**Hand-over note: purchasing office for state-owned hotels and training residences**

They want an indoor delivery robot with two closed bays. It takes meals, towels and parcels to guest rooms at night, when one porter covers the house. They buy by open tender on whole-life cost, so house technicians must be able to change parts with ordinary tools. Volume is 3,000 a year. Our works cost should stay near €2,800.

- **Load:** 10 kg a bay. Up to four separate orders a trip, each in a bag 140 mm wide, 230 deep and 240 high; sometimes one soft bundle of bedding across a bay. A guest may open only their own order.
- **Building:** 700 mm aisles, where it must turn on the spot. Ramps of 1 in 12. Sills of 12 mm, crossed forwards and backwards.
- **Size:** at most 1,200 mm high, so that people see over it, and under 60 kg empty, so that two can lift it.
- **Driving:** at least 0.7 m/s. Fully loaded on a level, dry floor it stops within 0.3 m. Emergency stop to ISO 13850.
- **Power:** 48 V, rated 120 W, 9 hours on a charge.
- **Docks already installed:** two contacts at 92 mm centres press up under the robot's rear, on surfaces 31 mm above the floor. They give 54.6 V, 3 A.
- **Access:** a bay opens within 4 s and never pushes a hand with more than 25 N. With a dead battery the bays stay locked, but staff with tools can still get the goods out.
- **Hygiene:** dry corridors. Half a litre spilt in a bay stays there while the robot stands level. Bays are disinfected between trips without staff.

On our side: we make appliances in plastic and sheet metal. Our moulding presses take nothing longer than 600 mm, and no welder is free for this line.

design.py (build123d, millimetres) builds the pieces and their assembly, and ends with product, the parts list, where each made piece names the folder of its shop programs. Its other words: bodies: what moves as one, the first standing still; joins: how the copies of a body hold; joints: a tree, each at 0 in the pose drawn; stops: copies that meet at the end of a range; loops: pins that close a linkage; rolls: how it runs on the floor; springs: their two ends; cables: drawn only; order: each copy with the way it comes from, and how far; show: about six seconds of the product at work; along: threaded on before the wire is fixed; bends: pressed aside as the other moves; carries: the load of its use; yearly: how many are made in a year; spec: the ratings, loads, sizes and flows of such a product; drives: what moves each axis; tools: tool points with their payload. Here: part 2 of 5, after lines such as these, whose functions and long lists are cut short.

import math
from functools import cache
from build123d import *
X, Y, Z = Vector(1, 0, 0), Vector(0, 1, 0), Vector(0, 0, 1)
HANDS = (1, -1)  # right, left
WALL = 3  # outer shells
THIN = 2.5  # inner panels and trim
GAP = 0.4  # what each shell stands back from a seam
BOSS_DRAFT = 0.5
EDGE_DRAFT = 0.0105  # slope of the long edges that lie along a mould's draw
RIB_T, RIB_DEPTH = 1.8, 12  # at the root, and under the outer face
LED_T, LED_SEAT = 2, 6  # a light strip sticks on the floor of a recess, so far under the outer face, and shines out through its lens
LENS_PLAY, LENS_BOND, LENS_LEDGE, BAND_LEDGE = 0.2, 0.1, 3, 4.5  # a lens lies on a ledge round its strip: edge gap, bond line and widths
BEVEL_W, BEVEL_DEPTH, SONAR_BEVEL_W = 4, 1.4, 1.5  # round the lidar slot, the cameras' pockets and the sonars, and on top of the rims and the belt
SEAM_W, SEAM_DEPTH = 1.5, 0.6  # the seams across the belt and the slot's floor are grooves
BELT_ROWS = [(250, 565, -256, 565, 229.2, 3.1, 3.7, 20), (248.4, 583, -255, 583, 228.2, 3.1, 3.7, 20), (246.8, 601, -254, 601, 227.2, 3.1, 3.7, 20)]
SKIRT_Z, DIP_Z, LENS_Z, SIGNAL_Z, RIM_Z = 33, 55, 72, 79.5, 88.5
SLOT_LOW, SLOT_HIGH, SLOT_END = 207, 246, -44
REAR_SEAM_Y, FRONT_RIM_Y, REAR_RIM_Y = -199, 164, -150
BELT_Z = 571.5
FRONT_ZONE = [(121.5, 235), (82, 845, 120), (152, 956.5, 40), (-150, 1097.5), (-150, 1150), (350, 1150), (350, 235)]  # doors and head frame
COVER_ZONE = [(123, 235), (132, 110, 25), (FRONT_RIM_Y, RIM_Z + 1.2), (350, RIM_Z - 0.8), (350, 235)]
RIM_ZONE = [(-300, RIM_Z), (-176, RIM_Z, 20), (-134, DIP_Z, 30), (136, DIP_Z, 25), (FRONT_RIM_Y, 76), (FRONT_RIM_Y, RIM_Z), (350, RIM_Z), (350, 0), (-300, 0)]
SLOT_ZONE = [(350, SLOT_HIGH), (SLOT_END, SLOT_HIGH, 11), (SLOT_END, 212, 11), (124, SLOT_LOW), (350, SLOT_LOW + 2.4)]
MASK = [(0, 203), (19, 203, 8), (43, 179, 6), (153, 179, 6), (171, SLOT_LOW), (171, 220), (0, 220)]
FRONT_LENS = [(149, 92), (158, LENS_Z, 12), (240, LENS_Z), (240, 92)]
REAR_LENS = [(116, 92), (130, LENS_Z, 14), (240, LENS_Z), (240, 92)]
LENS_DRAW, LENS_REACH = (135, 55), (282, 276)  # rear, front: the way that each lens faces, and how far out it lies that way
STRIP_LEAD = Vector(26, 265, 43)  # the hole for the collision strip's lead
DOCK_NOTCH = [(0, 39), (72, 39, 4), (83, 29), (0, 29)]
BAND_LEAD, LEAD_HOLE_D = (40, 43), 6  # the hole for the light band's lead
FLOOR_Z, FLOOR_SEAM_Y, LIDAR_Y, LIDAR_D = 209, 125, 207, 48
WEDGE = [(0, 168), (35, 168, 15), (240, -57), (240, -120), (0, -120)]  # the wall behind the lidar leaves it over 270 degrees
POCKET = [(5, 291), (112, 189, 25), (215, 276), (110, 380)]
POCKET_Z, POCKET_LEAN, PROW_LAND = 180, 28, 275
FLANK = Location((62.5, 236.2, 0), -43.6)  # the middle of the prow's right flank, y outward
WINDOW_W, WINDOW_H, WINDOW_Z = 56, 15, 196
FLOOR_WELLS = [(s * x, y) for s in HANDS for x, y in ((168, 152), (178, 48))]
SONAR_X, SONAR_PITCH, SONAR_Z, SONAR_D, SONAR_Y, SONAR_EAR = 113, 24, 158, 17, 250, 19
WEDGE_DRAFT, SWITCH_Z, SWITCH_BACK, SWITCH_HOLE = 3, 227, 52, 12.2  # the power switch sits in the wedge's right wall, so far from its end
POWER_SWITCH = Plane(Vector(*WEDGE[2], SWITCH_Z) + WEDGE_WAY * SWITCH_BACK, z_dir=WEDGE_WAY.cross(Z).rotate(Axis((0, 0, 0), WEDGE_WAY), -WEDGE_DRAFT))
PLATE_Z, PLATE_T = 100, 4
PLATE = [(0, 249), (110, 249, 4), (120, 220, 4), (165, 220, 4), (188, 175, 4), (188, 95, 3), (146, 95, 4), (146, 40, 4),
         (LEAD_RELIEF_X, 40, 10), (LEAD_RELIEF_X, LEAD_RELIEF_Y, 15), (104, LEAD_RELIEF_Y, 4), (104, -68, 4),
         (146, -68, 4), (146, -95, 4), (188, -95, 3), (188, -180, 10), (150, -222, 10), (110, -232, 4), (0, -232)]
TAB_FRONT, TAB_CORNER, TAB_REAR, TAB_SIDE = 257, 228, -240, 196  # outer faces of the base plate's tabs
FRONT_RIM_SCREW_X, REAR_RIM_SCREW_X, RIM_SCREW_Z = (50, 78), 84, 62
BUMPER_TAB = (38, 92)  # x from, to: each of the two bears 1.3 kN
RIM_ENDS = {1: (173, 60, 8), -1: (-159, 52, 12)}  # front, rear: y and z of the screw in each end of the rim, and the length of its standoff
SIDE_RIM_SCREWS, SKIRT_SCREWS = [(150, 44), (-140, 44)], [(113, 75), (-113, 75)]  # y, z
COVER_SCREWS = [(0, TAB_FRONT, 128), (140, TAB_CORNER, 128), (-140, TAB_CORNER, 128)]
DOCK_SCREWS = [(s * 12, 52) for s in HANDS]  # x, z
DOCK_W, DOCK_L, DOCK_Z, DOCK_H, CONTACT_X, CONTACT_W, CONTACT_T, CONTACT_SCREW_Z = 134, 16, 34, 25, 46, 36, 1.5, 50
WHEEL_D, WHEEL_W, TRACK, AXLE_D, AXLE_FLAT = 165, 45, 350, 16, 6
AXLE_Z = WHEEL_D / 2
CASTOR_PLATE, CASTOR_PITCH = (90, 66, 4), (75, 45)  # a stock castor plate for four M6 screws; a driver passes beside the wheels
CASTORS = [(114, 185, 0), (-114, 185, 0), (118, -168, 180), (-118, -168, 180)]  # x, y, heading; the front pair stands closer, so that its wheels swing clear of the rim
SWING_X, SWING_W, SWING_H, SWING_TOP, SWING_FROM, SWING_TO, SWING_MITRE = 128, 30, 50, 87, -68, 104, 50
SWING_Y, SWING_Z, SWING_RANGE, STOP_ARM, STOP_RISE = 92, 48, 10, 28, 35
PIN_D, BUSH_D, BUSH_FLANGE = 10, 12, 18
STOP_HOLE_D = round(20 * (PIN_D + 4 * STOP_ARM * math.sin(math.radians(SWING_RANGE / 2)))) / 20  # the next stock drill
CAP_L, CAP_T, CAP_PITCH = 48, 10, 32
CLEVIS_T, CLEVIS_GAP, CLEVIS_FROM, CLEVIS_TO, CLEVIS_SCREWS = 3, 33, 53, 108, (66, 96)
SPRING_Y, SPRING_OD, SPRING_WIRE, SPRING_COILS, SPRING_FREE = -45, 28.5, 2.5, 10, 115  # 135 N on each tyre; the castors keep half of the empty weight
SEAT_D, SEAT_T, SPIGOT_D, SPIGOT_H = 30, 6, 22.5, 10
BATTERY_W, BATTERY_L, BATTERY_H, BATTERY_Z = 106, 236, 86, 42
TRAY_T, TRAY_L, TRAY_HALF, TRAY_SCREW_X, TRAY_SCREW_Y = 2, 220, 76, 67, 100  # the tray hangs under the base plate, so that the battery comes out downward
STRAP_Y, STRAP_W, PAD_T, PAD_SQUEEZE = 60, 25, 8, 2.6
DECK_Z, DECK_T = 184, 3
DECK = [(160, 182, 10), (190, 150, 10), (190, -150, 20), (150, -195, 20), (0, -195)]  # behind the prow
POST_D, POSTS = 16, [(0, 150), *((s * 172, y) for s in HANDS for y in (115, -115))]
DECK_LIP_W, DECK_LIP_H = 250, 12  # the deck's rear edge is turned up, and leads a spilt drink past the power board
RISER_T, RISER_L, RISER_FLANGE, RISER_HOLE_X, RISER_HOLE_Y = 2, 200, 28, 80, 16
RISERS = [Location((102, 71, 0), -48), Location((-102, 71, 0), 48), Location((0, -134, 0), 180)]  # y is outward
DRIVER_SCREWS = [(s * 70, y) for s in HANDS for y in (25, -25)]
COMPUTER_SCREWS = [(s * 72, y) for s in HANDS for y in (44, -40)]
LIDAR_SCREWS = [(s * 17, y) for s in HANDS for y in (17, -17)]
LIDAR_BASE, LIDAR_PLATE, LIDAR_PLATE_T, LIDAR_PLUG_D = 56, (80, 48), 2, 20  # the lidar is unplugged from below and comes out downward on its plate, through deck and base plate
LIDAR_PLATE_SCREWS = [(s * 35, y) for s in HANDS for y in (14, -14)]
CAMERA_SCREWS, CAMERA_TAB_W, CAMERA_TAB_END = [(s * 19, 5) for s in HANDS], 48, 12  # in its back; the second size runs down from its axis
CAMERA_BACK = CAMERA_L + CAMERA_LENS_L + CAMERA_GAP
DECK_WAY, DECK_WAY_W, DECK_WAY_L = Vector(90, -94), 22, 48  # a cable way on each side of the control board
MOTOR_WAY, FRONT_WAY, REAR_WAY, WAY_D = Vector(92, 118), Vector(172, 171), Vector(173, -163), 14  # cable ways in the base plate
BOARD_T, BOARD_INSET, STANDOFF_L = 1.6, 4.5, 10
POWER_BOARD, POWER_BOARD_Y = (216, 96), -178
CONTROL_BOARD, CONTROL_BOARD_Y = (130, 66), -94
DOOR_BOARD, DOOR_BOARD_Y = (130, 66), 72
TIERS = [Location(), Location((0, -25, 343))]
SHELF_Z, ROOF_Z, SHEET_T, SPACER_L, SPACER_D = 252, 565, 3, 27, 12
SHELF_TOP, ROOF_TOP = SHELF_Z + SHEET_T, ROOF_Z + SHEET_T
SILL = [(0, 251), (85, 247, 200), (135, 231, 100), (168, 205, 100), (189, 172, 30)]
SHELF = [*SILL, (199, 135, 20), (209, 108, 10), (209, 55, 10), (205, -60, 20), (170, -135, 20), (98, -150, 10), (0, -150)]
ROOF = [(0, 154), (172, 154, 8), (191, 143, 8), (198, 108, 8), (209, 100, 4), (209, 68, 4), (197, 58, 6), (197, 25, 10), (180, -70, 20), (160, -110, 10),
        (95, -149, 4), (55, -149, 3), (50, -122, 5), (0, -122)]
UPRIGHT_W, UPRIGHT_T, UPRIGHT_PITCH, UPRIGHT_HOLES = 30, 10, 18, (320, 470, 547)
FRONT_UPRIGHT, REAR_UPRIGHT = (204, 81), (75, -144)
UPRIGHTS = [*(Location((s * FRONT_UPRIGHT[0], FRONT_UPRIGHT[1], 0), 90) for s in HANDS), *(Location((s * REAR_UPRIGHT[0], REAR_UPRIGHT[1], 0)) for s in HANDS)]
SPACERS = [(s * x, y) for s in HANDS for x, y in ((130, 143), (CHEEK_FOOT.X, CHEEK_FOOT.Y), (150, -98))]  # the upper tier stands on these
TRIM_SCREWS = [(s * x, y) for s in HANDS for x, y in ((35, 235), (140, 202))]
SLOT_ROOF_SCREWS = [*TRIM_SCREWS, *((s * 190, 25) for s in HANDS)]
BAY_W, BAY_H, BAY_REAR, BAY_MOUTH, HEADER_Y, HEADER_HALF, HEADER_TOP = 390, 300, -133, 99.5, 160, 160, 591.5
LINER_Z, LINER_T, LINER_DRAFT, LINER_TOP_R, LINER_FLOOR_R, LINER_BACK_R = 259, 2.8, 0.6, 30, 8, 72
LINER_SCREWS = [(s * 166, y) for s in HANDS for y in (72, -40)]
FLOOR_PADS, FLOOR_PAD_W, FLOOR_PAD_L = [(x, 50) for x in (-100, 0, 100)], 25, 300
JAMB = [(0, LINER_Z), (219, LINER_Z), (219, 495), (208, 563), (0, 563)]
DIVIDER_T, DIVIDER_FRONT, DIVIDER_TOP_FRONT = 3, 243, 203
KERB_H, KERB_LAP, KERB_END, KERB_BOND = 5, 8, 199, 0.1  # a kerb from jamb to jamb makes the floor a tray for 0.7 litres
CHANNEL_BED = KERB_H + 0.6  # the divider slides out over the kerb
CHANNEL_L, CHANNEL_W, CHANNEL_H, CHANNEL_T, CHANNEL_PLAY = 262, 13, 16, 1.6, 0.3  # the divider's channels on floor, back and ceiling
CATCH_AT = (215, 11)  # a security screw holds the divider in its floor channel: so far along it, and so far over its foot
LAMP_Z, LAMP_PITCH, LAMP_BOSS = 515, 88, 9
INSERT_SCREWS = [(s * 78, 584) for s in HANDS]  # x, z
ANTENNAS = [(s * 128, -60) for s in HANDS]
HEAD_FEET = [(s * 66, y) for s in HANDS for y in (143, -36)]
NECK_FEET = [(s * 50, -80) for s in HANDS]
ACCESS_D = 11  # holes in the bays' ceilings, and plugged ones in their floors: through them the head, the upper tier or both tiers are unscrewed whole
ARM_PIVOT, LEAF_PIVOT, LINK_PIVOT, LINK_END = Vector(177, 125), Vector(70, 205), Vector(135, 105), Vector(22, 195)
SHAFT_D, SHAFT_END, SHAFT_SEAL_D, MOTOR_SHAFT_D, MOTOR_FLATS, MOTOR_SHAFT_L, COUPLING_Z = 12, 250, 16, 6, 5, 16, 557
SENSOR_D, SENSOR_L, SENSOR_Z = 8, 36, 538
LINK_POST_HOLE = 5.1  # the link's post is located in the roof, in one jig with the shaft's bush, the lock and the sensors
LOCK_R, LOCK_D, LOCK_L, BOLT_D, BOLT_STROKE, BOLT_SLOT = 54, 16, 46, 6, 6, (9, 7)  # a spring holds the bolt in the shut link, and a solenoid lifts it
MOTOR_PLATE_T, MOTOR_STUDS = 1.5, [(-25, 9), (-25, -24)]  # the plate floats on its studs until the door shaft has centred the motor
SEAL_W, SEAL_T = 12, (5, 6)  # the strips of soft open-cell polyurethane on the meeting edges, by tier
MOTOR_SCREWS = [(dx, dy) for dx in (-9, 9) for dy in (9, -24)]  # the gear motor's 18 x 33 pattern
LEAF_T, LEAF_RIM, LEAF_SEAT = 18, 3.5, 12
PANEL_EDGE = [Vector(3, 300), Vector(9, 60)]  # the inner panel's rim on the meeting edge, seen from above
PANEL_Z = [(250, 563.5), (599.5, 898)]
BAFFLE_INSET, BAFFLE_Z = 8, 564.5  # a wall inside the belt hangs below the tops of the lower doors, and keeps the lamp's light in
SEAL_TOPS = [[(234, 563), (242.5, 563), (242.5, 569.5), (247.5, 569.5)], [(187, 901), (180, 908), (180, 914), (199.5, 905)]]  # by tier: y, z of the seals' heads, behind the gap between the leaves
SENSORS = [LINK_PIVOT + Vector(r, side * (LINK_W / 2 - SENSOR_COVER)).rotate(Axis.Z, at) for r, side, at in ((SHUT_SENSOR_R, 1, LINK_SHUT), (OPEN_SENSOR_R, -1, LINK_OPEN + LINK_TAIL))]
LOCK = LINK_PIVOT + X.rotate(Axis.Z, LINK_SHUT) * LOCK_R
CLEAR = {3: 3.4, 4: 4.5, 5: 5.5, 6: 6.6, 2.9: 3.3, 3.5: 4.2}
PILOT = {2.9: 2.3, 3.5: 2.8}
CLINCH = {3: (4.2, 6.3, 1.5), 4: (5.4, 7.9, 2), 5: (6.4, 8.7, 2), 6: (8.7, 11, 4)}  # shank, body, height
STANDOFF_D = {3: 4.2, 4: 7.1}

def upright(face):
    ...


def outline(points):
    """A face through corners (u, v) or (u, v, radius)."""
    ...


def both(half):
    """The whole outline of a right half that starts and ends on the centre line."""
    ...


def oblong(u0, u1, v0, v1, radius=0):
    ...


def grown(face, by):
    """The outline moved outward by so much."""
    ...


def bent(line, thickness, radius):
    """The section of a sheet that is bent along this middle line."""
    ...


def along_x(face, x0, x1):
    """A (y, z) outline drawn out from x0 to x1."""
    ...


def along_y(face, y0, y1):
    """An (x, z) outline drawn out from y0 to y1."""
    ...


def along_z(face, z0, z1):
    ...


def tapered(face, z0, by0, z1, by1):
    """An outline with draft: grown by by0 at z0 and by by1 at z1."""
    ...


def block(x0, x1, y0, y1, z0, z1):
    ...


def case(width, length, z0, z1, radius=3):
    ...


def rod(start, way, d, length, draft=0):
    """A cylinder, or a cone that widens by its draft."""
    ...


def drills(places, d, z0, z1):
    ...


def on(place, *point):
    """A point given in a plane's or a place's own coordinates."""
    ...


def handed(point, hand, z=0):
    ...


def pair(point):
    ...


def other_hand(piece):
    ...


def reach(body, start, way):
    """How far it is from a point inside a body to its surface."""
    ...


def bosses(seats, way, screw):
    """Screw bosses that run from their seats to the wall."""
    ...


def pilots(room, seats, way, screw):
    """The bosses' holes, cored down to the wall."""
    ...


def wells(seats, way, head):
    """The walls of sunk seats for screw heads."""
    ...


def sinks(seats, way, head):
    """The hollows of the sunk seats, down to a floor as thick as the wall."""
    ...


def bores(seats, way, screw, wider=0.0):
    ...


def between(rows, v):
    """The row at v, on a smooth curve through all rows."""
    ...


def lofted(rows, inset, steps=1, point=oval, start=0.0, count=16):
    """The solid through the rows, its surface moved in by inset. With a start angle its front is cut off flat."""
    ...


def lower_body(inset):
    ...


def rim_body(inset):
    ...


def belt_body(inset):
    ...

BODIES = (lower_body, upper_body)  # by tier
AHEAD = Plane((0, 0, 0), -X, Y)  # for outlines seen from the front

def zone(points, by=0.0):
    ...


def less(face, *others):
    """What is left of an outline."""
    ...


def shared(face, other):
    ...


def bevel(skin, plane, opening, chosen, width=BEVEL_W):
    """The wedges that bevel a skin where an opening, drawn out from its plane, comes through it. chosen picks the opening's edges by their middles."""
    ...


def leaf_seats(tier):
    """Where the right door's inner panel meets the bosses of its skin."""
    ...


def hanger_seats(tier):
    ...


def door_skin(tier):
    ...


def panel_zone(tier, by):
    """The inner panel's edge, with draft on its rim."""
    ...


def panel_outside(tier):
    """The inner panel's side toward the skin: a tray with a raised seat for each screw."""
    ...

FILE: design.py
@cache
def door_panel(tier):
    room, seats = BODIES[tier](LEAF_T), leaf_seats(tier)
    with BuildPart() as part:
        add(panel_zone(tier, 0))
        add(panel_outside(tier), mode=Mode.INTERSECT)
        add(room.cut(*bosses(hanger_seats(tier), Y, 3.5)), mode=Mode.SUBTRACT)
        add([rod(p - Y * THIN, -Y, 7, 20, 1) for p in seats] + bores(seats, -Y, 2.9), mode=Mode.SUBTRACT)
        add([rod(p, Y, PILOT[3.5] + 0.1, reach(room, p, Y) + 0.5, -BOSS_DRAFT) for p in hanger_seats(tier)], mode=Mode.SUBTRACT)
    return part.part


def make_lower_right_door():
    return door_skin(0)


def make_lower_left_door():
    return other_hand(door_skin(0))


def make_upper_right_door():
    return door_skin(1)


def make_upper_left_door():
    return other_hand(door_skin(1))


def make_lower_right_inner_panel():
    return door_panel(0)


def make_lower_left_inner_panel():
    return other_hand(door_panel(0))


def make_upper_right_inner_panel():
    return door_panel(1)


def make_upper_left_inner_panel():
    return other_hand(door_panel(1))


def seal_edge(tier):
    """Points (y, z) up the meeting edge."""
    low, high = PANEL_Z[tier][0] + 4, PANEL_Z[tier][1] - 6
    return [(reach(BODIES[tier](LEAF_T), (PANEL_EDGE[0].X, 0, z), Y) + 1, z) for z in (low + (high - low) * k / 10 for k in range(11))]


def door_seal(tier):
    """A foam strip. The two leaves' strips press on each other: they keep the lamp's light in, and are soft on a finger."""
    edge = seal_edge(tier)
    with BuildPart() as part:
        extrude(outline([*edge, *SEAL_TOPS[tier], *((y + SEAL_W, z) for y, z in edge[::-1])]), SEAL_T[tier])
    return part.part


def make_lower_door_seal():
    return door_seal(0)


def make_upper_door_seal():
    return door_seal(1)


def seal_places(tier):
    way = (PANEL_EDGE[0] - PANEL_EDGE[1]).normalized()
    foot = PANEL_EDGE[1] - way * PANEL_EDGE[1].Y / way.Y
    return [Plane(handed(foot, s), handed(way, s), handed(way, s).cross(Z)).offset(-SEAL_T[tier] * (s > 0)).location for s in HANDS]


BELT_SEATS = [on(TIERS[1], x, y, SHELF_Z) for x, y in TRIM_SCREWS]
BELT_SPRUE, BELT_SPRUE_D = Vector(0, 200, BELT_SEATS[0].Z), 5  # under the shelf


@cache
def belt_outside():
    seam = block(-SEAM_W / 2, SEAM_W / 2, 200, 300, BELT_Z - 2, BELT_SEATS[0].Z + 2).cut(belt_body(SEAM_DEPTH))
    top, knee = BELT_SEATS[0].Z, belt_row(BELT_SEATS[0].Z - BEVEL_W, 0)
    return lofted([belt_row(BAFFLE_Z - 2, 0), knee], 0).fuse(lofted([knee, belt_row(top, BEVEL_DEPTH)], 0)).cut(seam)


def belt_row(z, by, level=None):
    """The belt's section at z, or that of another level, moved in by so much."""
    front, _, rear, _, half, *shape = between(BELT_ROWS, ((level or z) - BELT_ROWS[0][1]) / (BELT_ROWS[1][1] - BELT_ROWS[0][1]))
    return front - by, z, rear + by, z, half - by, *shape


def belt_baffle():
    """The light trap's wall, with draft on both faces."""
    top = BELT_SEATS[0].Z
    outer, inner = (lofted([belt_row(z, BAFFLE_INSET + way * (RIB_T / 2 - (top - z) * EDGE_DRAFT), BELT_ROWS[1][1]) for z in (BAFFLE_Z - 2, top + 2 + way)], 0) for way in (-1, 1))
    return outer.cut(inner).intersect(block(-250, 250, 50, 300, BAFFLE_Z, BELT_SEATS[0].Z - 1)).solids()[0]


def make_belt_trim():
    top = BELT_SEATS[0].Z
    ledge = outline(both([(0, 164), (175, 164, 30), (203, 125, 20), (203, 50), (0, 50)]))
    with BuildPart() as part:
        add(along_x(shared(zone(FRONT_ZONE, -GAP), oblong(0, 300, BELT_Z, 650)), -250, 250))
        add(belt_outside(), mode=Mode.INTERSECT)
        add(belt_body(THIN).cut(block(-300, 300, -300, 300, top - THIN, 650), *[rod(p - Z * 9, Z, 6.2, 9, BOSS_DRAFT) for p in BELT_SEATS]), mode=Mode.SUBTRACT)
        add(belt_baffle().intersect(along_x(zone(FRONT_ZONE, -2), -250, 250)).solids())
        add([along_z(ledge, BELT_Z, 650), *[rod(p, -Z, PILOT[2.9], 10) for p in BELT_SEATS]], mode=Mode.SUBTRACT)
    return part.part


# ---------------------------------------------------------------- front cover and lidar slot
SONAR_HOLES = [Vector(s * (SONAR_X + k * SONAR_PITCH / 2), SONAR_Y, SONAR_Z) for s in HANDS for k in (1, -1)]
SONAR_SEATS = [Vector(s * SONAR_X, SONAR_Y, SONAR_Z - SONAR_EAR) for s in HANDS]


@cache
def cover_outside():
    """The skin, bevelled along the slot, the cameras' pockets and the sonars' holes."""
    skin = lower_body(0)
    sill = bevel(skin, Plane.YZ, outline([(115, SLOT_LOW), (245, SLOT_LOW + 1.3), (180, SLOT_HIGH)]), lambda p: p.Y < FLOOR_Z)[0]
    rings = [bevel(skin, AHEAD, Pos(p.X, p.Z) * oblong(*(k * (SONAR_D / 2 + 0.2) for k in (-1, 1, -1, 1, 1))), lambda p: True, SONAR_BEVEL_W)[0] for p in SONAR_HOLES]
    return skin.cut(sill, sill.mirror(Plane.YZ), *rings).cut(*bevel(skin, AHEAD, outline(both([*MASK[:4], (175.5, SLOT_LOW + 7), (0, SLOT_LOW + 7)])), lambda p: p.Y < SLOT_LOW))


def make_front_cover():
    room = lower_body(WALL)
    with BuildPart() as part:
        add(along_x(less(zone(COVER_ZONE, -GAP), zone(SLOT_ZONE)), -250, 250))
        add(cover_outside(), mode=Mode.INTERSECT)
        add(room.cut(*bosses(COVER_SCREWS, Y, 3.5), *bosses(SONAR_SEATS, Y, 2.9), *[rod(p, Y, SONAR_D + 4.5, 40, BOSS_DRAFT) for p in SONAR_HOLES]), mode=Mode.SUBTRACT)
        add(pilots(room, COVER_SCREWS, Y, 3.5) + pilots(room, SONAR_SEATS, Y, 2.9), mode=Mode.SUBTRACT)
        add([along_y(outline(both(MASK)), 200, 300), *[rod(p + Y * 40, -Y, SONAR_D + 0.2, 41, BOSS_DRAFT) for p in SONAR_HOLES]], mode=Mode.SUBTRACT)
    return part.part


FLOOR_SEATS = [Vector(x, y, DECK_Z + DECK_T) for x, y in FLOOR_WELLS]
FLANKS = [FLANK, Location((-FLANK.position.X, FLANK.position.Y, 0), -FLANK.orientation.Z)]
WINDOWS = [place * Pos(0, (FLOOR_Z - WINDOW_Z) * math.tan(math.radians(POCKET_LEAN)), WINDOW_Z) * Rot(POCKET_LEAN - 90, 0, 0) for place in FLANKS]


def slot_ground(inset):
    """The slot's floor, with the wedge behind the lidar and the two pockets of the depth cameras."""
    lean = math.radians(POCKET_LEAN)
    by = lambda z: (z - FLOOR_Z) * math.tan(lean) + inset / math.cos(lean)
    pocket = tapered(outline(POCKET), POCKET_Z - inset, by(POCKET_Z - inset), FLOOR_Z + 1, by(FLOOR_Z + 1))
    wedge = tapered(outline(both(WEDGE)), *(v for z in (FLOOR_Z - 5, SLOT_HIGH - THIN - 0.3 + inset) for v in (z, (SWITCH_Z - z) * math.tan(math.radians(WEDGE_DRAFT)) - inset)))
    return block(-260, 260, -130, 330, 150, FLOOR_Z - inset).cut(pocket, pocket.mirror(Plane.YZ)).fuse(wedge)


@cache
def slot_floor_outside():
    seams = [block(s * 78, s * 250, FLOOR_SEAM_Y - SEAM_W / 2, FLOOR_SEAM_Y + SEAM_W / 2, FLOOR_Z - SEAM_DEPTH, FLOOR_Z) for s in HANDS]
    return slot_ground(0).cut(*sinks(FLOOR_SEATS, Z, 8.6), *seams)


def slot_floor_moulding():
    sight = [along_z(oblong(3 - WINDOW_W / 2, WINDOW_W / 2 - 3, back, 9.4, 2.5), POCKET_Z, top) for back, top in ((3.4, FLOOR_Z), (-10, WINDOW_Z + 5.5))]  # the cameras look through here
    nose = tapered(oblong(-60, 60, PROW_LAND - 0.5 - WALL, PROW_LAND - 0.5), POCKET_Z - 4, -0.35, FLOOR_Z, 0)  # the prow's face between the pockets
    with BuildPart() as part:
        add(block(-250, 250, SLOT_END - 4, PROW_LAND, 160, SLOT_HIGH))
        add(lower_body(WALL + 0.6), mode=Mode.INTERSECT)
        add(slot_floor_outside(), mode=Mode.INTERSECT)
        add(slot_ground(THIN).cut(*wells(FLOOR_SEATS, Z, 8.6), nose), mode=Mode.SUBTRACT)
        add([rod((0, LIDAR_Y, 200), Z, LIDAR_D + 2, 20), *bores(FLOOR_SEATS, Z, 4, 0.7), *[place * sight[0].fuse(sight[1]) for place in FLANKS]], mode=Mode.SUBTRACT)
    return part.part


def make_slot_floor():
    with BuildPart() as part:
        add(slot_floor_moulding())
        add(rod(on(POWER_SWITCH, 0, 0, -8), POWER_SWITCH.z_dir, SWITCH_HOLE, 12), mode=Mode.SUBTRACT)
    return part.part


def make_camera_window():
    with BuildPart() as part:
        with BuildSketch():
            SlotOverall(WINDOW_W, WINDOW_H)
        extrude(amount=1)
    return part.part


SLOT_ROOF_SEATS = [Vector(x, y, SHELF_Z) for x, y in SLOT_ROOF_SCREWS]


def make_slot_roof():
    with BuildPart() as part:
        extrude(upright(lower_body(WALL + 0.6).intersect(Pos(Z=SLOT_HIGH) * oblong(-250, 250, SLOT_END - 4, 300)).faces()[0]), -THIN)
        add(along_z(zone(both(WEDGE), -6), 200, 260), mode=Mode.SUBTRACT)
        add([rod(p, -Z, 6.2, SHELF_Z - SLOT_HIGH + 1, BOSS_DRAFT) for p in SLOT_ROOF_SEATS])
        add([rod(p, -Z, PILOT[2.9], SHELF_Z - SLOT_HIGH + 1) for p in SLOT_ROOF_SEATS], mode=Mode.SUBTRACT)
    return part.part


# ---------------------------------------------------------------- rims and signal lenses
def rim_seats(way):
    """Where the front, rear or right rim is screwed to the base plate's tabs; the front one from behind."""
    if way.X:
        return [Vector(TAB_SIDE, y, z) for y, z in SIDE_RIM_SCREWS]
    if way.Y > 0:
        return [Vector(s * x, TAB_FRONT, RIM_SCREW_Z) for s in HANDS for x in FRONT_RIM_SCREW_X]
    return [Vector(s * REAR_RIM_SCREW_X, TAB_REAR, RIM_SCREW_Z) for s in HANDS]


def end_seat(way):
    """Where the right end of the front or rear rim lies on its standoff."""
    y, z, length = RIM_ENDS[way.Y]
    return Vector(TAB_SIDE - PLATE_T + length, y, z)


def signal_channel(way, by=0.0):
    """The channel of a turn signal's strip, inside the lens's ledge; it widens along the draw."""
    edge = grown(shared(zone(FRONT_LENS if way.Y > 0 else REAR_LENS), oblong(0, 230, 0, RIM_Z + 0.5)), by - LENS_LEDGE)
    ends = [Plane.XZ.offset(-y * way.Y) * Pos(Y=-0.9) * grown(edge, (y - 220) * EDGE_DRAFT) for y in (140, 290)]
    return Solid.make_loft([face.outer_wire() for face in ends], ruled=True)


def rim_recessed(way, inside):
    """The rim's body with the recesses of the turn signals and of the end screws, which run out along the draw; inside: the room that their walls leave."""
    body = rim_body(WALL * inside)
    if way.X:
        return body
    r, k, wall = 4.3 + 2 * inside, way.Y, THIN * inside
    scallop = along_x(outline([(-k * r, -r, r - 0.3), (k * 40, -r - 1), (k * 40, r + 1), (-k * r, r, r - 0.3)]), 0 if inside else WALL, 20)
    seat = notch(FRONT_LENS if k > 0 else REAR_LENS, way, LENS_PLAY + wall).cut(rim_body(WALL + LENS_BOND + wall))
    for recess in (seat, signal_channel(way, 0.7 * wall).cut(rim_body(LED_SEAT + wall)), Pos(end_seat(way)) * Rot(Z=k * math.degrees(EDGE_DRAFT)) * scallop):
        body = body.cut(recess, recess.mirror(Plane.YZ))
    return body


def signal_cuts(way):
    """The holes for the turn signals' leads, and the draft on top of their recesses' walls."""
    slope = Pos(way * 262 + Z * (RIM_Z - GAP)) * Rot(X=way.Y * math.degrees(EDGE_DRAFT)) * block(-250, 250, 0, -120 * way.Y, 0, 3)
    return [*(rod((x, y, SIGNAL_Z), way, LEAD_HOLE_D, 80, -1) for x, y in pair(FRONT_WAY if way.Y > 0 else REAR_WAY)), *slope.intersect(rim_body(WALL + 1)).solids()]


def rim_bevel(way):
    """The bevel on top of the right rim, or between the lenses of the front or rear one."""
    if way.X:
        return bevel(rim_body(0), Plane.YZ, less(oblong(REAR_RIM_Y - 4, FRONT_RIM_Y + 4, SKIRT_Z, 99), zone([*RIM_ZONE[:4], (FRONT_RIM_Y + 12, 85), *RIM_ZONE[-2:]], -GAP)), lambda p: p.Y < LENS_Z)
    half = (FRONT_LENS if way.Y > 0 else REAR_LENS)[1][0]
    return bevel(rim_body(0), AHEAD if way.Y > 0 else Plane.XZ, oblong(-half, half, RIM_Z - GAP, 99), lambda p: p.Y < RIM_Z)


@cache
def rim_outside(way):
    skin = rim_recessed(way, False).cut(*rim_bevel(way))
    return skin if way.Y > 0 else skin.cut(*sinks(rim_seats(way), way, 8.6))


def rim_zone(y0, y1, x0=-250):
    low = lambda y: SKIRT_Z - (x0 < 0) * EDGE_DRAFT * (abs(y) - min(abs(y0), abs(y1)))
    return along_x(shared(zone(RIM_ZONE, -GAP), outline([(y0, low(y0)), (y1, low(y1)), (y1, 100), (y0, 100)])), x0, 250)


def notch(points, way, by=0.0):
    """An (x, z) outline drawn out through the front or rear rim."""
    return Solid.extrude(Plane.XZ.offset(-140 * way.Y) * zone(points, by), (way - (X + Z) * EDGE_DRAFT) * 160)


def rim(way, edge, notches=()):
    with BuildPart() as part:
        add(edge)
        add(rim_outside(way), mode=Mode.INTERSECT)
        add(rim_recessed(way, True).cut(*wells(rim_seats(way), way, 8.6)), mode=Mode.SUBTRACT)
        add([*bores(rim_seats(way), way, 4), *notches], mode=Mode.SUBTRACT)
    return part.part


def front_rim_moulding():
    with BuildPart() as part:
        add(rim_zone(FRONT_RIM_Y + 1, 300))
        add(rim_outside(Y), mode=Mode.INTERSECT)
        add(rim_recessed(Y, True).cut(*bosses(rim_seats(Y), Y, 3.5)), mode=Mode.SUBTRACT)
        add([*pilots(rim_body(WALL), rim_seats(Y), Y, 3.5), rod(STRIP_LEAD, Y, 4.5, 30), *signal_cuts(Y)], mode=Mode.SUBTRACT)
    return part.part


def rear_rim_moulding():
    return rim(-Y, rim_zone(-290, REAR_RIM_Y - GAP), [*signal_cuts(-Y), along_y(outline(both(DOCK_NOTCH)), -300, 0)])


def rim_drillings(way):
    """The end screws' holes, across the draw: start, way, diameter, depth."""
    x, y, z = end_seat(way)
    return [(Vector(s * (x + WALL + 0.5), y, z), -X * s, CLEAR[4], WALL + 3) for s in HANDS]


def drilled(moulding, holes):
    with BuildPart() as part:
        add(moulding)
        add([rod(*hole) for hole in holes], mode=Mode.SUBTRACT)
    return part.part


def make_front_rim():
    return drilled(front_rim_moulding(), rim_drillings(Y))


def make_rear_rim():
    return drilled(rear_rim_moulding(), rim_drillings(-Y))


@cache
def make_right_rim():
    return rim(X, rim_zone(REAR_RIM_Y + GAP, FRONT_RIM_Y, 100))


def make_left_rim():
    return other_hand(make_right_rim())


@cache
def signal_lens(front):
    """The part of the rim's skin that a turn signal takes."""
    with BuildPart() as part:
        add(rim_zone(FRONT_RIM_Y + 1, 300) if front else rim_zone(-290, REAR_RIM_Y))
        add(notch(FRONT_LENS, Y) if front else notch(REAR_LENS, -Y), mode=Mode.INTERSECT)
        add(rim_body(0), mode=Mode.INTERSECT)
        add(rim_body(WALL), mode=Mode.SUBTRACT)
        add(Pos(Z=RIM_Z - GAP) * Rot(Z=-LENS_DRAW[front]) * Pos(Y=LENS_REACH[front]) * Rot(X=0.7) * block(-200, 200, -100, 50, 0, 10), mode=Mode.SUBTRACT)  # draft on the top edge
    return part.part


def make_front_right_lens():
    return signal_lens(True)


def make_front_left_lens():
    return other_hand(make_front_right_lens())


def make_rear_right_lens():
    return signal_lens(False)


def make_rear_left_lens():
    return other_hand(make_rear_right_lens())


# ---------------------------------------------------------------- bay liner and divider
LINER_REAR, LINER_FRONT = BAY_REAR - LINER_T, 280
LINER_SLOPE = math.tan(math.radians(LINER_DRAFT))
LAMP_SEATS = [Vector(s * LAMP_PITCH / 2, LINER_REAR - LAMP_BOSS, LAMP_Z) for s in HANDS]
LINER_SPRUE, LINER_SPRUE_D = Vector(0, LINER_REAR - LAMP_BOSS - 2, LINER_Z + 120), 3.9  # the stub of the sprue


def ceiling(y):
    """The height of the bay's ceiling: the floor is level, so the ceiling takes the draft of both."""
    return LINER_Z + LINER_T + BAY_H + 2 * LINER_SLOPE * (y - HEADER_Y)


def tub(wall):
    """The bay's room, grown by a wall."""
    ends = []
    for y in (BAY_REAR - wall, LINER_FRONT):
        half, low, high = BAY_W / 2 + wall + LINER_SLOPE * (y - BAY_MOUTH), LINER_Z + LINER_T - wall, ceiling(y) + wall
        small, large = LINER_FLOOR_R - LINER_T + wall, LINER_TOP_R - LINER_T + wall
        ends.append((Plane.XZ.offset(-y) * outline([(-half, low, small), (half, low, small), (half, high, large), (-half, high, large)])).outer_wire())
    half, back = BAY_W / 2 + wall + 1, LINER_BACK_R - LINER_T + wall
    plan = outline([(-half, BAY_REAR - wall, back), (half, BAY_REAR - wall, back), (half + 10, LINER_FRONT), (-half - 10, LINER_FRONT)])
    return Solid.make_loft(ends, ruled=True).intersect(along_z(plan, 200, 650)).solids()[0]


@cache
def liner_outside():
    """The tub with its jambs and its header, all drawn on toward the front."""
    header = block(-HEADER_HALF, HEADER_HALF, HEADER_Y - LINER_T, LINER_FRONT, ceiling(HEADER_Y), HEADER_TOP)
    return tub(LINER_T).fuse(header, along_y(outline(both(JAMB)), BAY_MOUTH - LINER_T, LINER_FRONT))


def guide(hand, way, ends):
    """A low ridge that locates the divider's channel on the floor or the ceiling; ends: y, z of the wall, height."""
    foot = CHANNEL_W / 2 + 0.1
    sections = [Plane.XZ.offset(-y) * outline([(hand * (foot + u), z + way * v) for u, v in ((-1, -1), (high, high), (2 * high + 1, -1))]) for y, z, high in ends]
    return Solid.make_loft([section.outer_wire() for section in sections], ruled=True)


def liner_moulding():
    floor, back, header = LINER_Z + LINER_T, BAY_REAR - 1, HEADER_Y - 5
    guides = [guide(s, way, ends) for s in HANDS for way, ends in ((1, ((back, floor, 2.6), (header, floor, 1.8))), (-1, ((back, ceiling(back), 2.6), (header, ceiling(header), 1.8))))]
    keep = block(-250, 250, -200, BAY_MOUTH, 200, 650).fuse(along_z(outline(both([*SILL, (SILL[-1][0], 0), (0, 0)])), 200, floor),
                                                            block(-HEADER_HALF, HEADER_HALF, 0, HEADER_Y, 540, 650))
    with BuildPart() as part:
        add(liner_outside())
        add(tub(0).cut(*guides), mode=Mode.SUBTRACT)
        add(keep, mode=Mode.INTERSECT)
        add([rod(p, Y, 6.2, LAMP_BOSS + 1, 1.5) for p in LAMP_SEATS] + [rod(LINER_SPRUE, Y, LINER_SPRUE_D, LINER_REAR - LINER_SPRUE.Y + 1, 1)])
        add([rod(p, Y, PILOT[2.9], LAMP_BOSS) for p in LAMP_SEATS], mode=Mode.SUBTRACT)
        slots = [oblong(s * x - 1.5, s * x + 1.5, 430, 490, 1.4) for s in HANDS for x in range(98, 132, 8)]  # air for the fans
        add([along_y(face, LINER_REAR - 2, BAY_REAR + 2) for face in (*slots, *(oblong(s * 7, s * 35, LAMP_Z - 6, LAMP_Z + 6, 3) for s in HANDS))], mode=Mode.SUBTRACT)
        add([rod((x, HEADER_Y + 1, z), -Y, CLEAR[2.9], 5) for x, z in INSERT_SCREWS], mode=Mode.SUBTRACT)
    return part.part

def liner_drillings():
    """The holes across the liner's draw, for screws, shafts, posts, locks, sensors and a screwdriver: start, way, diameter, depth."""
    holes = [(Vector(x, y, LINER_Z - 1), Z, CLEAR[4], 6) for x, y in LINER_SCREWS] + [(Vector(x, y, ROOF_Z), -Z, ACCESS_D, 13) for x, y in SPACERS + HEAD_FEET]
    holes += [(Vector(x, y, LINER_Z - 1), Z, ACCESS_D, 6) for x, y in RISER_HEADS]
    for s in HANDS:
        holes += [(handed(ARM_PIVOT, s, LINER_Z - 1), Z, SHAFT_SEAL_D, 6), (handed(LINK_PIVOT, s, ROOF_Z), -Z, SPACER_D + 2, 8), (handed(LOCK, s, ROOF_Z), -Z, LOCK_D + 2, 8)]
        holes += [(handed(p, s, ROOF_Z), -Z, SENSOR_D + 2, 8) for p in SENSORS]
        holes += [(Vector(s * (BAY_W / 2 + 4), FRONT_UPRIGHT[1], z), -X * s, 9, 8) for z in UPRIGHT_HOLES[:2]]
    return holes


def make_bay_liner():
    return drilled(liner_moulding(), liner_drillings())


def kerb_plan(by):
    """The open edge of the bay's floor, moved outward by so much."""
    return zone(both([*SILL, (SILL[-1][0], 0), (0, 0)]), by)


def make_bay_kerb():
    """. Its flange is bonded under the floor's edge, and its ends to the jambs."""
    low, top, side = LINER_Z - THIN, LINER_Z + LINER_T + KERB_H, SILL[-1][0]
    draft = (top - low) * math.tan(math.radians(1))
    end = tapered(oblong(side + 1, KERB_END, BAY_MOUTH - 1, BAY_MOUTH + THIN), low, 0, top, -draft)
    with BuildPart() as part:
        add([tapered(kerb_plan(KERB_BOND + THIN), low, 0, top, -draft), end, end.mirror(Plane.YZ)])
        add([tapered(kerb_plan(KERB_BOND), LINER_Z, 0, top, draft), along_z(kerb_plan(-KERB_LAP), low, top)], mode=Mode.SUBTRACT)
        add([rod((x, y, low), Z, SHAFT_SEAL_D + 3, THIN, 1) for x, y in pair(ARM_PIVOT)], mode=Mode.SUBTRACT)
        add(Pos(0, BAY_MOUTH, low) * Rot(X=-LINER_DRAFT) * block(-250, 250, -200, 0, -10, 20), mode=Mode.SUBTRACT)
    return part.part


def make_divider_channel():
    """Three of these hold the divider's edges 9 deep."""
    gap, web = DIVIDER_T / 2 + CHANNEL_PLAY, CHANNEL_T * 0.75
    half = [(0, 0), (CHANNEL_W / 2, 0), (CHANNEL_W / 2, CHANNEL_T), (web, CHANNEL_T), (web, CHANNEL_BED - CHANNEL_T), (gap + CHANNEL_T, CHANNEL_BED - CHANNEL_T), (gap + CHANNEL_T, CHANNEL_H),
            (gap + 0.6, CHANNEL_H), (gap, CHANNEL_H - 0.6), (gap, CHANNEL_BED), (0, CHANNEL_BED)]
    with BuildPart() as part:
        extrude(outline(both(half)), CHANNEL_L)
        add(rod((-CHANNEL_W, CATCH_AT[1], CATCH_AT[0]), X, CLEAR[3], 2 * CHANNEL_W), mode=Mode.SUBTRACT)  # used on the floor only
    return part.part


CHANNEL_START = CHANNEL_H + 2  # from the bay's rear corners
DIVIDER_CATCH = Vector(0, BAY_REAR + CHANNEL_START + CATCH_AT[0], LINER_Z + LINER_T + CATCH_AT[1])
CHANNELS = [Plane((0, BAY_REAR + CHANNEL_START, LINER_Z + LINER_T), -X, Y).location, Plane((0, BAY_REAR, LINER_Z + LINER_T + CHANNEL_START), X, Z).location,
            Plane((0, BAY_REAR + CHANNEL_START, ceiling(BAY_REAR + CHANNEL_START)), X, Y + Z * 2 * LINER_SLOPE).location]


def make_divider():
    floor, rear, top = LINER_Z + LINER_T + CHANNEL_BED, BAY_REAR + CHANNEL_BED, lambda y: ceiling(y) - CHANNEL_BED - 1.4
    with BuildPart() as part:
        add(along_x(outline([(rear, floor, 3), (DIVIDER_FRONT, floor, 5), (DIVIDER_TOP_FRONT, top(DIVIDER_TOP_FRONT), 25), (rear, top(rear), 3)]), -DIVIDER_T / 2, DIVIDER_T / 2))
        add(rod(DIVIDER_CATCH - X * DIVIDER_T, X, STANDOFF_D[3], 2 * DIVIDER_T), mode=Mode.SUBTRACT)  # for the insert of its screw
    return part.part


# ---------------------------------------------------------------- chassis sheet work
def corners(size, y=0.0):
    """A board's four holes."""
    return [(s * (size[0] / 2 - BOARD_INSET), y + k * (size[1] / 2 - BOARD_INSET)) for s in HANDS for k in (1, -1)]


CASTOR_PATTERN = [(s * CASTOR_PITCH[0] / 2, k * CASTOR_PITCH[1] / 2) for s in HANDS for k in (1, -1)]
CASTOR_HOLES = [(x + dx, y + dy) for x, y, _ in CASTORS for dx, dy in CASTOR_PATTERN]
CLEVIS_HOLES = [(s * SWING_X, y) for s in HANDS for y in CLEVIS_SCREWS]
TRAY_HOLES, STRAP_HOLES = ([(s * TRAY_SCREW_X, k * y) for k in (1, -1) for s in HANDS] for y in (TRAY_SCREW_Y, STRAP_Y))
RISER_FEET = [tuple(on(place, s * RISER_HOLE_X, RISER_HOLE_Y))[:2] for place in RISERS for s in HANDS]
RISER_HEADS = [tuple(on(place, s * RISER_HOLE_X, -RISER_HOLE_Y))[:2] for place in RISERS for s in HANDS]
UPRIGHT_ENDS = [tuple(on(place, s * UPRIGHT_PITCH / 2, 0))[:2] for place in UPRIGHTS for s in HANDS]
CAMERAS = [window * Pos(Z=-CAMERA_BACK) for window in WINDOWS]
CAMERA_HOLES = [(on(place, *hole), -place.z_axis.direction) for place in CAMERAS for hole in CAMERA_SCREWS]  # start, way
LIDAR_HOLES, LIDAR_PLATE_HOLES = ([(x, LIDAR_Y + y) for x, y in screws] for screws in (LIDAR_SCREWS, LIDAR_PLATE_SCREWS))
PLATE_WAYS = pair(MOTOR_WAY) + pair(FRONT_WAY) + pair(REAR_WAY)
SPRINGS = [(s * SWING_X, SPRING_Y) for s in HANDS]
PLATE_TOP, DECK_TOP = PLATE_Z + PLATE_T, DECK_Z + DECK_T
SPRING_L = DECK_Z - SWING_TOP - 2 * SEAT_T


def tab(face, z):
    """The section of a tab of the base plate whose outer face lies at face, and its end at z."""
    way, middle = math.copysign(1, face), PLATE_Z + PLATE_T / 2
    return bent([(face - way * 3 * PLATE_T, middle), (face - way * PLATE_T / 2, middle), (face - way * PLATE_T / 2, z)], PLATE_T, PLATE_T)


def make_base_plate():
    with BuildPart() as part:
        add(along_z(outline(both(PLATE)), PLATE_Z, PLATE_TOP))
        add(along_z(oblong(-BATTERY_W / 2 - 5, BATTERY_W / 2 + 5, -BATTERY_L / 2 - 1.5, BATTERY_L / 2 + 1.5, 3), PLATE_Z, PLATE_TOP), mode=Mode.SUBTRACT)
        add(Pos(Y=LIDAR_Y) * case(LIDAR_PLATE[0] + 4, LIDAR_BASE + 4, PLATE_Z, PLATE_TOP, 5), mode=Mode.SUBTRACT)
        add([along_x(tab(y, z - 12), x - 12, x + 12) for x, y, z in rim_seats(-Y)] + [along_x(tab(TAB_FRONT, RIM_SCREW_Z - 12), *(s * x for x in BUMPER_TAB)) for s in HANDS])
        add([along_x(tab(y, z + 12), x - 14, x + 14) for x, y, z in COVER_SCREWS] + [along_x(tab(TAB_REAR, 42), -22, 22)])
        add([along_y(tab(s * TAB_SIDE, 36), y0, y1) for s in HANDS for y0, y1 in ((102, 162), (-152, -102))])
        for y, z, _ in RIM_ENDS.values():  # ears that back the ends of the rims
            add([block(s * (TAB_SIDE - PLATE_T), s * TAB_SIDE, math.copysign(140, y), y + math.copysign(8, y), 36, z + 8) for s in HANDS])
            add([rod((s * TAB_SIDE, y, z), -X * s, STANDOFF_D[4], PLATE_T) for s in HANDS], mode=Mode.SUBTRACT)
        for places, d in ((POSTS, CLEAR[6]), (CASTOR_HOLES + CLEVIS_HOLES, CLINCH[6][0]), (TRAY_HOLES + STRAP_HOLES, 4), (corners(POWER_BOARD, POWER_BOARD_Y), STANDOFF_D[3]),
                          (PLATE_WAYS, WAY_D)):
            add(drills(places, d, PLATE_Z, PLATE_TOP), mode=Mode.SUBTRACT)
        add([rod(p, Y, 4, PLATE_T) for p in rim_seats(-Y)] + [rod((x, TAB_REAR, z), Y, 4, PLATE_T) for x, z in DOCK_SCREWS], mode=Mode.SUBTRACT)
        add([rod(p, -Y, CLEAR[3.5], PLATE_T) for p in COVER_SCREWS + rim_seats(Y)], mode=Mode.SUBTRACT)
        add([rod((s * TAB_SIDE, y, z), -X * s, d, PLATE_T) for s in HANDS for holes, d in ((SIDE_RIM_SCREWS, 4), (SKIRT_SCREWS, CLEAR[3.5])) for y, z in holes], mode=Mode.SUBTRACT)
    return part.part


def hat(half, foot_z, crown_z):
    """The section of the battery's tray or strap."""
    return bent([(-TRAY_HALF, foot_z), (-half, foot_z), (-half, crown_z), (half, crown_z), (half, foot_z), (TRAY_HALF, foot_z)], TRAY_T, TRAY_T)


def make_battery_tray():
    with BuildPart() as part:
        add(along_y(hat(BATTERY_W / 2 + 2.5, PLATE_Z - TRAY_T / 2, BATTERY_Z - TRAY_T / 2), -TRAY_L / 2, TRAY_L / 2))
        add(drills(TRAY_HOLES, CLEAR[4], PLATE_Z - TRAY_T, PLATE_Z) + drills(STRAP_HOLES, CLEAR[5], PLATE_Z - TRAY_T, PLATE_Z), mode=Mode.SUBTRACT)  # the straps' screws end in the wider ones
    return part.part


STRAP_Z = BATTERY_Z + BATTERY_H + PAD_T - PAD_SQUEEZE


def make_battery_strap():
    with BuildPart() as part:
        add(along_y(hat(BATTERY_W / 2 + 2.5, PLATE_TOP + TRAY_T / 2, STRAP_Z + TRAY_T / 2), -STRAP_W / 2, STRAP_W / 2))
        add(drills([(s * TRAY_SCREW_X, 0) for s in HANDS], CLEAR[4], PLATE_TOP, STRAP_Z), mode=Mode.SUBTRACT)
    return part.part


def make_battery_pad():
    with BuildPart() as part:
        with BuildSketch():
            RectangleRounded(BATTERY_W - 10, STRAP_W - 1, 3)
        extrude(amount=PAD_T)
    return part.part


DECK_OPENING = oblong(-DECK_WAY_W / 2, DECK_WAY_W / 2, -DECK_WAY_L / 2, DECK_WAY_L / 2, 7)
RISER_OPENING = oblong(-55, 55, DECK_TOP + 18, SHELF_Z - 18, 10)


def make_deck():
    """Its prow is notched for the lidar, and a tab on each flank is bent down to carry a depth camera."""
    edge, middle, notch_x = DECK[-1][1], DECK_Z + DECK_T / 2, LIDAR_BASE / 2 + 1
    _, tip_y, tip_z = on(FLANK.inverse() * CAMERAS[0], 0, CAMERA_TAB_END, -DECK_T / 2)
    knee = tip_y - (middle - tip_z) * math.tan(math.radians(POCKET_LEAN))
    flank, way = on(FLANK, 0, knee - 1.5 * DECK_T * math.tan(math.radians(45 - POCKET_LEAN / 2)) - 0.5), FLANK.x_axis.direction
    prow = [(0, LIDAR_Y - notch_x), (notch_x, LIDAR_Y - notch_x, 13), tuple(flank + way * (notch_x - flank.X) / way.X), (*tuple(flank + way * (DECK[0][1] - flank.Y) / way.Y)[:2], 10)]
    camera_tab = along_x(bent([(knee - 8, middle), (knee, middle), (tip_y, tip_z)], DECK_T, DECK_T), -CAMERA_TAB_W / 2, CAMERA_TAB_W / 2)
    with BuildPart() as part:
        add([along_z(outline(both(prow + DECK)), DECK_Z, DECK_TOP), *(place * camera_tab for place in FLANKS)])
        add(block(-notch_x, notch_x, LIDAR_Y, 300, DECK_Z, DECK_TOP), mode=Mode.SUBTRACT)
        add(along_x(bent([(edge + 5, middle), (edge - 1.5 * DECK_T, middle), (edge - 1.5 * DECK_T, DECK_TOP + DECK_LIP_H)], DECK_T, DECK_T), -DECK_LIP_W / 2, DECK_LIP_W / 2))
        add([rod(*hole, CLEAR[3], DECK_T) for hole in CAMERA_HOLES], mode=Mode.SUBTRACT)
        add([Pos(x, y) * along_z(DECK_OPENING, DECK_Z, DECK_TOP) for x, y in pair(DECK_WAY)], mode=Mode.SUBTRACT)
        for places, d in ((POSTS, CLEAR[6]), (RISER_FEET + SPRINGS, CLINCH[5][0]), (FLOOR_WELLS, CLINCH[4][0]), (DRIVER_SCREWS + COMPUTER_SCREWS + LIDAR_PLATE_HOLES, 3),
                          (corners(CONTROL_BOARD, CONTROL_BOARD_Y), STANDOFF_D[3])):
            add(drills(places, d, DECK_Z, DECK_TOP), mode=Mode.SUBTRACT)
    return part.part


def make_lidar_plate():
    with BuildPart() as part:
        with BuildSketch():
            RectangleRounded(*LIDAR_PLATE, 10)
            Circle(LIDAR_PLUG_D / 2, mode=Mode.SUBTRACT)
            with Locations(*LIDAR_SCREWS, *LIDAR_PLATE_SCREWS):
                Circle(CLEAR[3] / 2, mode=Mode.SUBTRACT)
        extrude(amount=LIDAR_PLATE_T)
    return part.part


def make_riser():
    """Three of these Z sections make the box that carries the bays across the lidar slot."""
    low, high = DECK_TOP + RISER_T / 2, SHELF_Z - RISER_T / 2
    with BuildPart() as part:
        add(along_x(bent([(RISER_FLANGE, low), (0, low), (0, high), (-RISER_FLANGE, high)], RISER_T, RISER_T), -RISER_L / 2, RISER_L / 2))
        add(along_y(RISER_OPENING, -RISER_T, RISER_T), mode=Mode.SUBTRACT)
        add(drills([(s * RISER_HOLE_X, RISER_HOLE_Y) for s in HANDS], CLEAR[5], DECK_TOP, DECK_TOP + RISER_T), mode=Mode.SUBTRACT)
        add(drills([(s * RISER_HOLE_X, -RISER_HOLE_Y) for s in HANDS], CLINCH[5][0], SHELF_Z - RISER_T, SHELF_Z), mode=Mode.SUBTRACT)
    return part.part


def threaded_post(d, length, thread, depth):
    """A round post along z, tapped at both ends; the drill runs through a short one."""
    core = thread - {5: 0.8, 6: 1}[thread]
    drilled = min(depth + 4, length / 2)
    with BuildPart() as part:
        Cylinder(d / 2, length, align=(Align.CENTER, Align.CENTER, Align.MIN))
        chamfer(part.edges().filter_by(GeomType.CIRCLE), 0.5)
        add([rod((0, 0, z), way, hole, run) for z, way in ((0, Z), (length, -Z)) for hole, run in ((thread, depth), (core, drilled))], mode=Mode.SUBTRACT)
    return part.part


POST_TAP, SPACER_TAP = 15, 10


def make_deck_post():
    return threaded_post(POST_D, DECK_Z - PLATE_TOP, 6, POST_TAP)


def make_spacer():
    return threaded_post(SPACER_D, SPACER_L, 5, SPACER_TAP)


def make_contact_carrier():
    """The insulating bar of the dock contacts."""
    with BuildPart() as part:
        add(block(-DOCK_W / 2, DOCK_W / 2, TAB_REAR - DOCK_L, TAB_REAR, DOCK_Z, DOCK_Z + DOCK_H))
        add([rod((x, TAB_REAR, z), -Y, CLEAR[4], DOCK_L) for x, z in DOCK_SCREWS], mode=Mode.SUBTRACT)
        add([rod((s * CONTACT_X + k * 10, TAB_REAR, CONTACT_SCREW_Z), -Y, PILOT[3.5], DOCK_L) for s in HANDS for k in (1, -1)], mode=Mode.SUBTRACT)
    return part.part


def make_dock_contact():
    y, z = TAB_REAR + CONTACT_T / 2, DOCK_Z - 1.5 - CONTACT_T / 2
    with BuildPart() as part:
        add(along_x(bent([(y, DOCK_Z + DOCK_H), (y, z), (TAB_REAR - DOCK_L - 2, z)], CONTACT_T, CONTACT_T), -CONTACT_W / 2, CONTACT_W / 2))
        add([rod((k * 10, TAB_REAR, CONTACT_SCREW_Z), Y, CLEAR[3.5], CONTACT_T) for k in (1, -1)], mode=Mode.SUBTRACT)
    return part.part


# ---------------------------------------------------------------- suspension
PINS = [(SWING_Y - r * math.cos(math.radians(STOP_RISE)), SWING_Z + r * math.sin(math.radians(STOP_RISE))) for r in (0, STOP_ARM)]  # y, z of the pivot and the stop
CLEVIS_HALF = CLEVIS_GAP / 2 + CLEVIS_T
PIN_GRIP, PIN_HEAD_D, PIN_HEAD, CLIP_D, CLIP_T, PIN_TIP = 2 * CLEVIS_HALF + 0.5, 14, 2.5, 8, 1, 2
CAP_TAP, SEAT_TAP = 16, 10


def make_swing_arm():
    """Its tail is sawn off on the slant, and so clears a sill when the wheel drops."""
    low, heel = SWING_TOP - SWING_H, SWING_FROM + SWING_H * math.tan(math.radians(SWING_MITRE))
    with BuildPart() as part:
        add(along_x(outline([(SWING_FROM, SWING_TOP), (heel, low), (SWING_TO, low), (SWING_TO, SWING_TOP)]), -SWING_W / 2, SWING_W / 2))
        add([rod((-20, *pin), X, d, 40) for pin, d in zip(PINS, (BUSH_D, STOP_HOLE_D))], mode=Mode.SUBTRACT)
        add([rod((-20, 0, AXLE_Z), X, AXLE_D, 40), block(-20, 20, -AXLE_D / 2, AXLE_D / 2, AXLE_Z, SWING_TOP)], mode=Mode.SUBTRACT)  # the axle's bed
        for y, d, core, depth in ((CAP_PITCH / 2, 6, 5, CAP_TAP), (-CAP_PITCH / 2, 6, 5, CAP_TAP), (SPRING_Y, 5, 4.2, SEAT_TAP)):
            add([rod((0, y, SWING_TOP), -Z, d, depth), rod((0, y, SWING_TOP), -Z, core, depth + 4)], mode=Mode.SUBTRACT)
    return part.part


def make_axle_cap():
    """It bears on the axle's flat, which takes the motor's torque."""
    with BuildPart() as part:
        Box(SWING_W, CAP_L, CAP_T, align=(Align.CENTER, Align.CENTER, Align.MIN))
        add(drills([(0, k * CAP_PITCH / 2) for k in (1, -1)], CLEAR[6], 0, CAP_T), mode=Mode.SUBTRACT)
    return part.part


def make_clevis():
    x, z, low = CLEVIS_HALF - CLEVIS_T / 2, PLATE_Z - CLEVIS_T / 2, SWING_TOP - SWING_H
    with BuildPart() as part:
        add(along_y(bent([(-x, low), (-x, z), (x, z), (x, low)], CLEVIS_T, CLEVIS_T), CLEVIS_FROM, CLEVIS_TO))
        add(drills([(0, y) for y in CLEVIS_SCREWS], CLEAR[6], PLATE_Z - CLEVIS_T, PLATE_Z), mode=Mode.SUBTRACT)
        add([rod((-30, *pin), X, PIN_D, 60) for pin in PINS], mode=Mode.SUBTRACT)
    return part.part


PIN_PROFILE = [(PIN_HEAD_D / 2 - 0.5, PIN_HEAD), (PIN_HEAD_D / 2, PIN_HEAD - 0.5), (PIN_HEAD_D / 2, 0), (PIN_D / 2 - 0.025, 0), (PIN_D / 2 - 0.025, -PIN_GRIP),
               (CLIP_D / 2, -PIN_GRIP), (CLIP_D / 2, -PIN_GRIP - CLIP_T - 0.05), (PIN_D / 2 - 0.025, -PIN_GRIP - CLIP_T - 0.05),
               (PIN_D / 2 - 0.025, 0.5 - PIN_GRIP - CLIP_T - PIN_TIP), (PIN_D / 2 - 0.525, -PIN_GRIP - CLIP_T - PIN_TIP)]  # groove for a DIN 6799 clip


def turned(profile, hollow=False):
    """A body of revolution about z from (radius, z) corners; a solid one is closed along its axis."""
    with BuildPart() as part:
        revolve(Plane.XZ * outline(profile if hollow else [(0, profile[0][1]), *profile, (0, profile[-1][1])]), Axis.Z)
    return part.part


def make_swing_pin():
    return turned(PIN_PROFILE)


SEAT_BORE = 12


def make_spring_seat():
    top = SEAT_T + SPIGOT_H
    return turned([(CLEAR[5] / 2, 0), (SEAT_D / 2, 0), (SEAT_D / 2, SEAT_T), (SPIGOT_D / 2, SEAT_T), (SPIGOT_D / 2, top - 2), (SPIGOT_D / 2 - 2, top), (SEAT_BORE / 2, top),
                   (SEAT_BORE / 2, SEAT_T), (CLEAR[5] / 2, SEAT_T)], hollow=True)


def make_spring():
    """The room that the coil takes as it is fitted."""
    with BuildPart() as part:
        with BuildSketch():
            Circle(SPRING_OD / 2)
            Circle(SPRING_OD / 2 - SPRING_WIRE, mode=Mode.SUBTRACT)
        extrude(amount=SPRING_L)
    return part.part


# ---------------------------------------------------------------- tier frame
MOTOR_HOLES = [(x + dx, y + dy) for x, y in pair(ARM_PIVOT) for dx, dy in MOTOR_SCREWS]
STUD_HOLES = [(s * (ARM_PIVOT.X + dx), ARM_PIVOT.Y + dy) for s in HANDS for dx, dy in MOTOR_STUDS]
SENSOR_HOLES = [p for sensor in SENSORS for p in pair(sensor)]
UPPER_SPACERS = [(x, y - TIERS[1].position.Y) for x, y in SPACERS]
UPRIGHT_TAP = 12


def make_shelf():
    with BuildPart() as part:
        add(along_z(outline(both(SHELF)), SHELF_Z, SHELF_TOP))
        for places, d in ((UPRIGHT_ENDS + RISER_HEADS + UPPER_SPACERS, CLEAR[5]), (LINER_SCREWS, STANDOFF_D[4]), (SLOT_ROOF_SCREWS, CLEAR[2.9]), (pair(ARM_PIVOT), BUSH_D)):
            add(drills(places, d, SHELF_Z, SHELF_TOP), mode=Mode.SUBTRACT)
        add(rod(BELT_SPRUE - TIERS[1].position, Z, 2 * BELT_SPRUE_D, SHEET_T), mode=Mode.SUBTRACT)  # room for the scar of the belt's sprue
    return part.part


def make_floor_pad():
    """Three of these strips carry the liner's floor on the shelf."""
    with BuildPart() as part:
        with BuildSketch():
            RectangleRounded(FLOOR_PAD_W, FLOOR_PAD_L, 3)
        extrude(amount=LINER_Z - SHELF_TOP)
    return part.part


def make_bay_roof():
    with BuildPart() as part:
        add(along_z(outline(both(ROOF)), ROOF_Z, ROOF_TOP))
        for places, d in ((UPRIGHT_ENDS + SPACERS + HEAD_FEET, CLEAR[5]), (pair(LINK_PIVOT), LINK_POST_HOLE), (MOTOR_HOLES, 7.5), (STUD_HOLES, 4), (SENSOR_HOLES, SENSOR_D), (pair(LOCK), LOCK_D),
                          (ANTENNAS, CLINCH[6][0]), (pair(ARM_PIVOT), BUSH_D), (NECK_FEET, CLINCH[4][0]), (corners(DOOR_BOARD, DOOR_BOARD_Y), STANDOFF_D[3])):
            add(drills(places, d, ROOF_Z, ROOF_TOP), mode=Mode.SUBTRACT)
    return part.part


def make_motor_plate():
    """It serves the left door upside down."""
    with BuildPart() as part:
        extrude(oblong(-32, 14, -31, 15, 4), MOTOR_PLATE_T)
        for places, d in (([(0, 0)], BUSH_D), (MOTOR_SCREWS, CLEAR[3]), (MOTOR_STUDS, CLEAR[5])):
            add(drills(places, d, 0, MOTOR_PLATE_T), mode=Mode.SUBTRACT)
    return part.part


def make_upright():
    with BuildPart() as part:
        add(block(-UPRIGHT_W / 2, UPRIGHT_W / 2, -UPRIGHT_T / 2, UPRIGHT_T / 2, SHELF_TOP, ROOF_Z))
        add([rod((s * UPRIGHT_PITCH / 2, 0, z), way, d, depth) for s in HANDS for z, way in ((SHELF_TOP, Z), (ROOF_Z, -Z)) for d, depth in ((5, UPRIGHT_TAP), (4.2, UPRIGHT_TAP + 4))], mode=Mode.SUBTRACT)
        add([rod((0, -UPRIGHT_T, z), Y, CLEAR[4], 2 * UPRIGHT_T) for z in UPRIGHT_HOLES], mode=Mode.SUBTRACT)
    return part.part


def rail_back(tier):
    return on(TIERS[tier], 0, REAR_UPRIGHT[1] - UPRIGHT_T / 2).Y
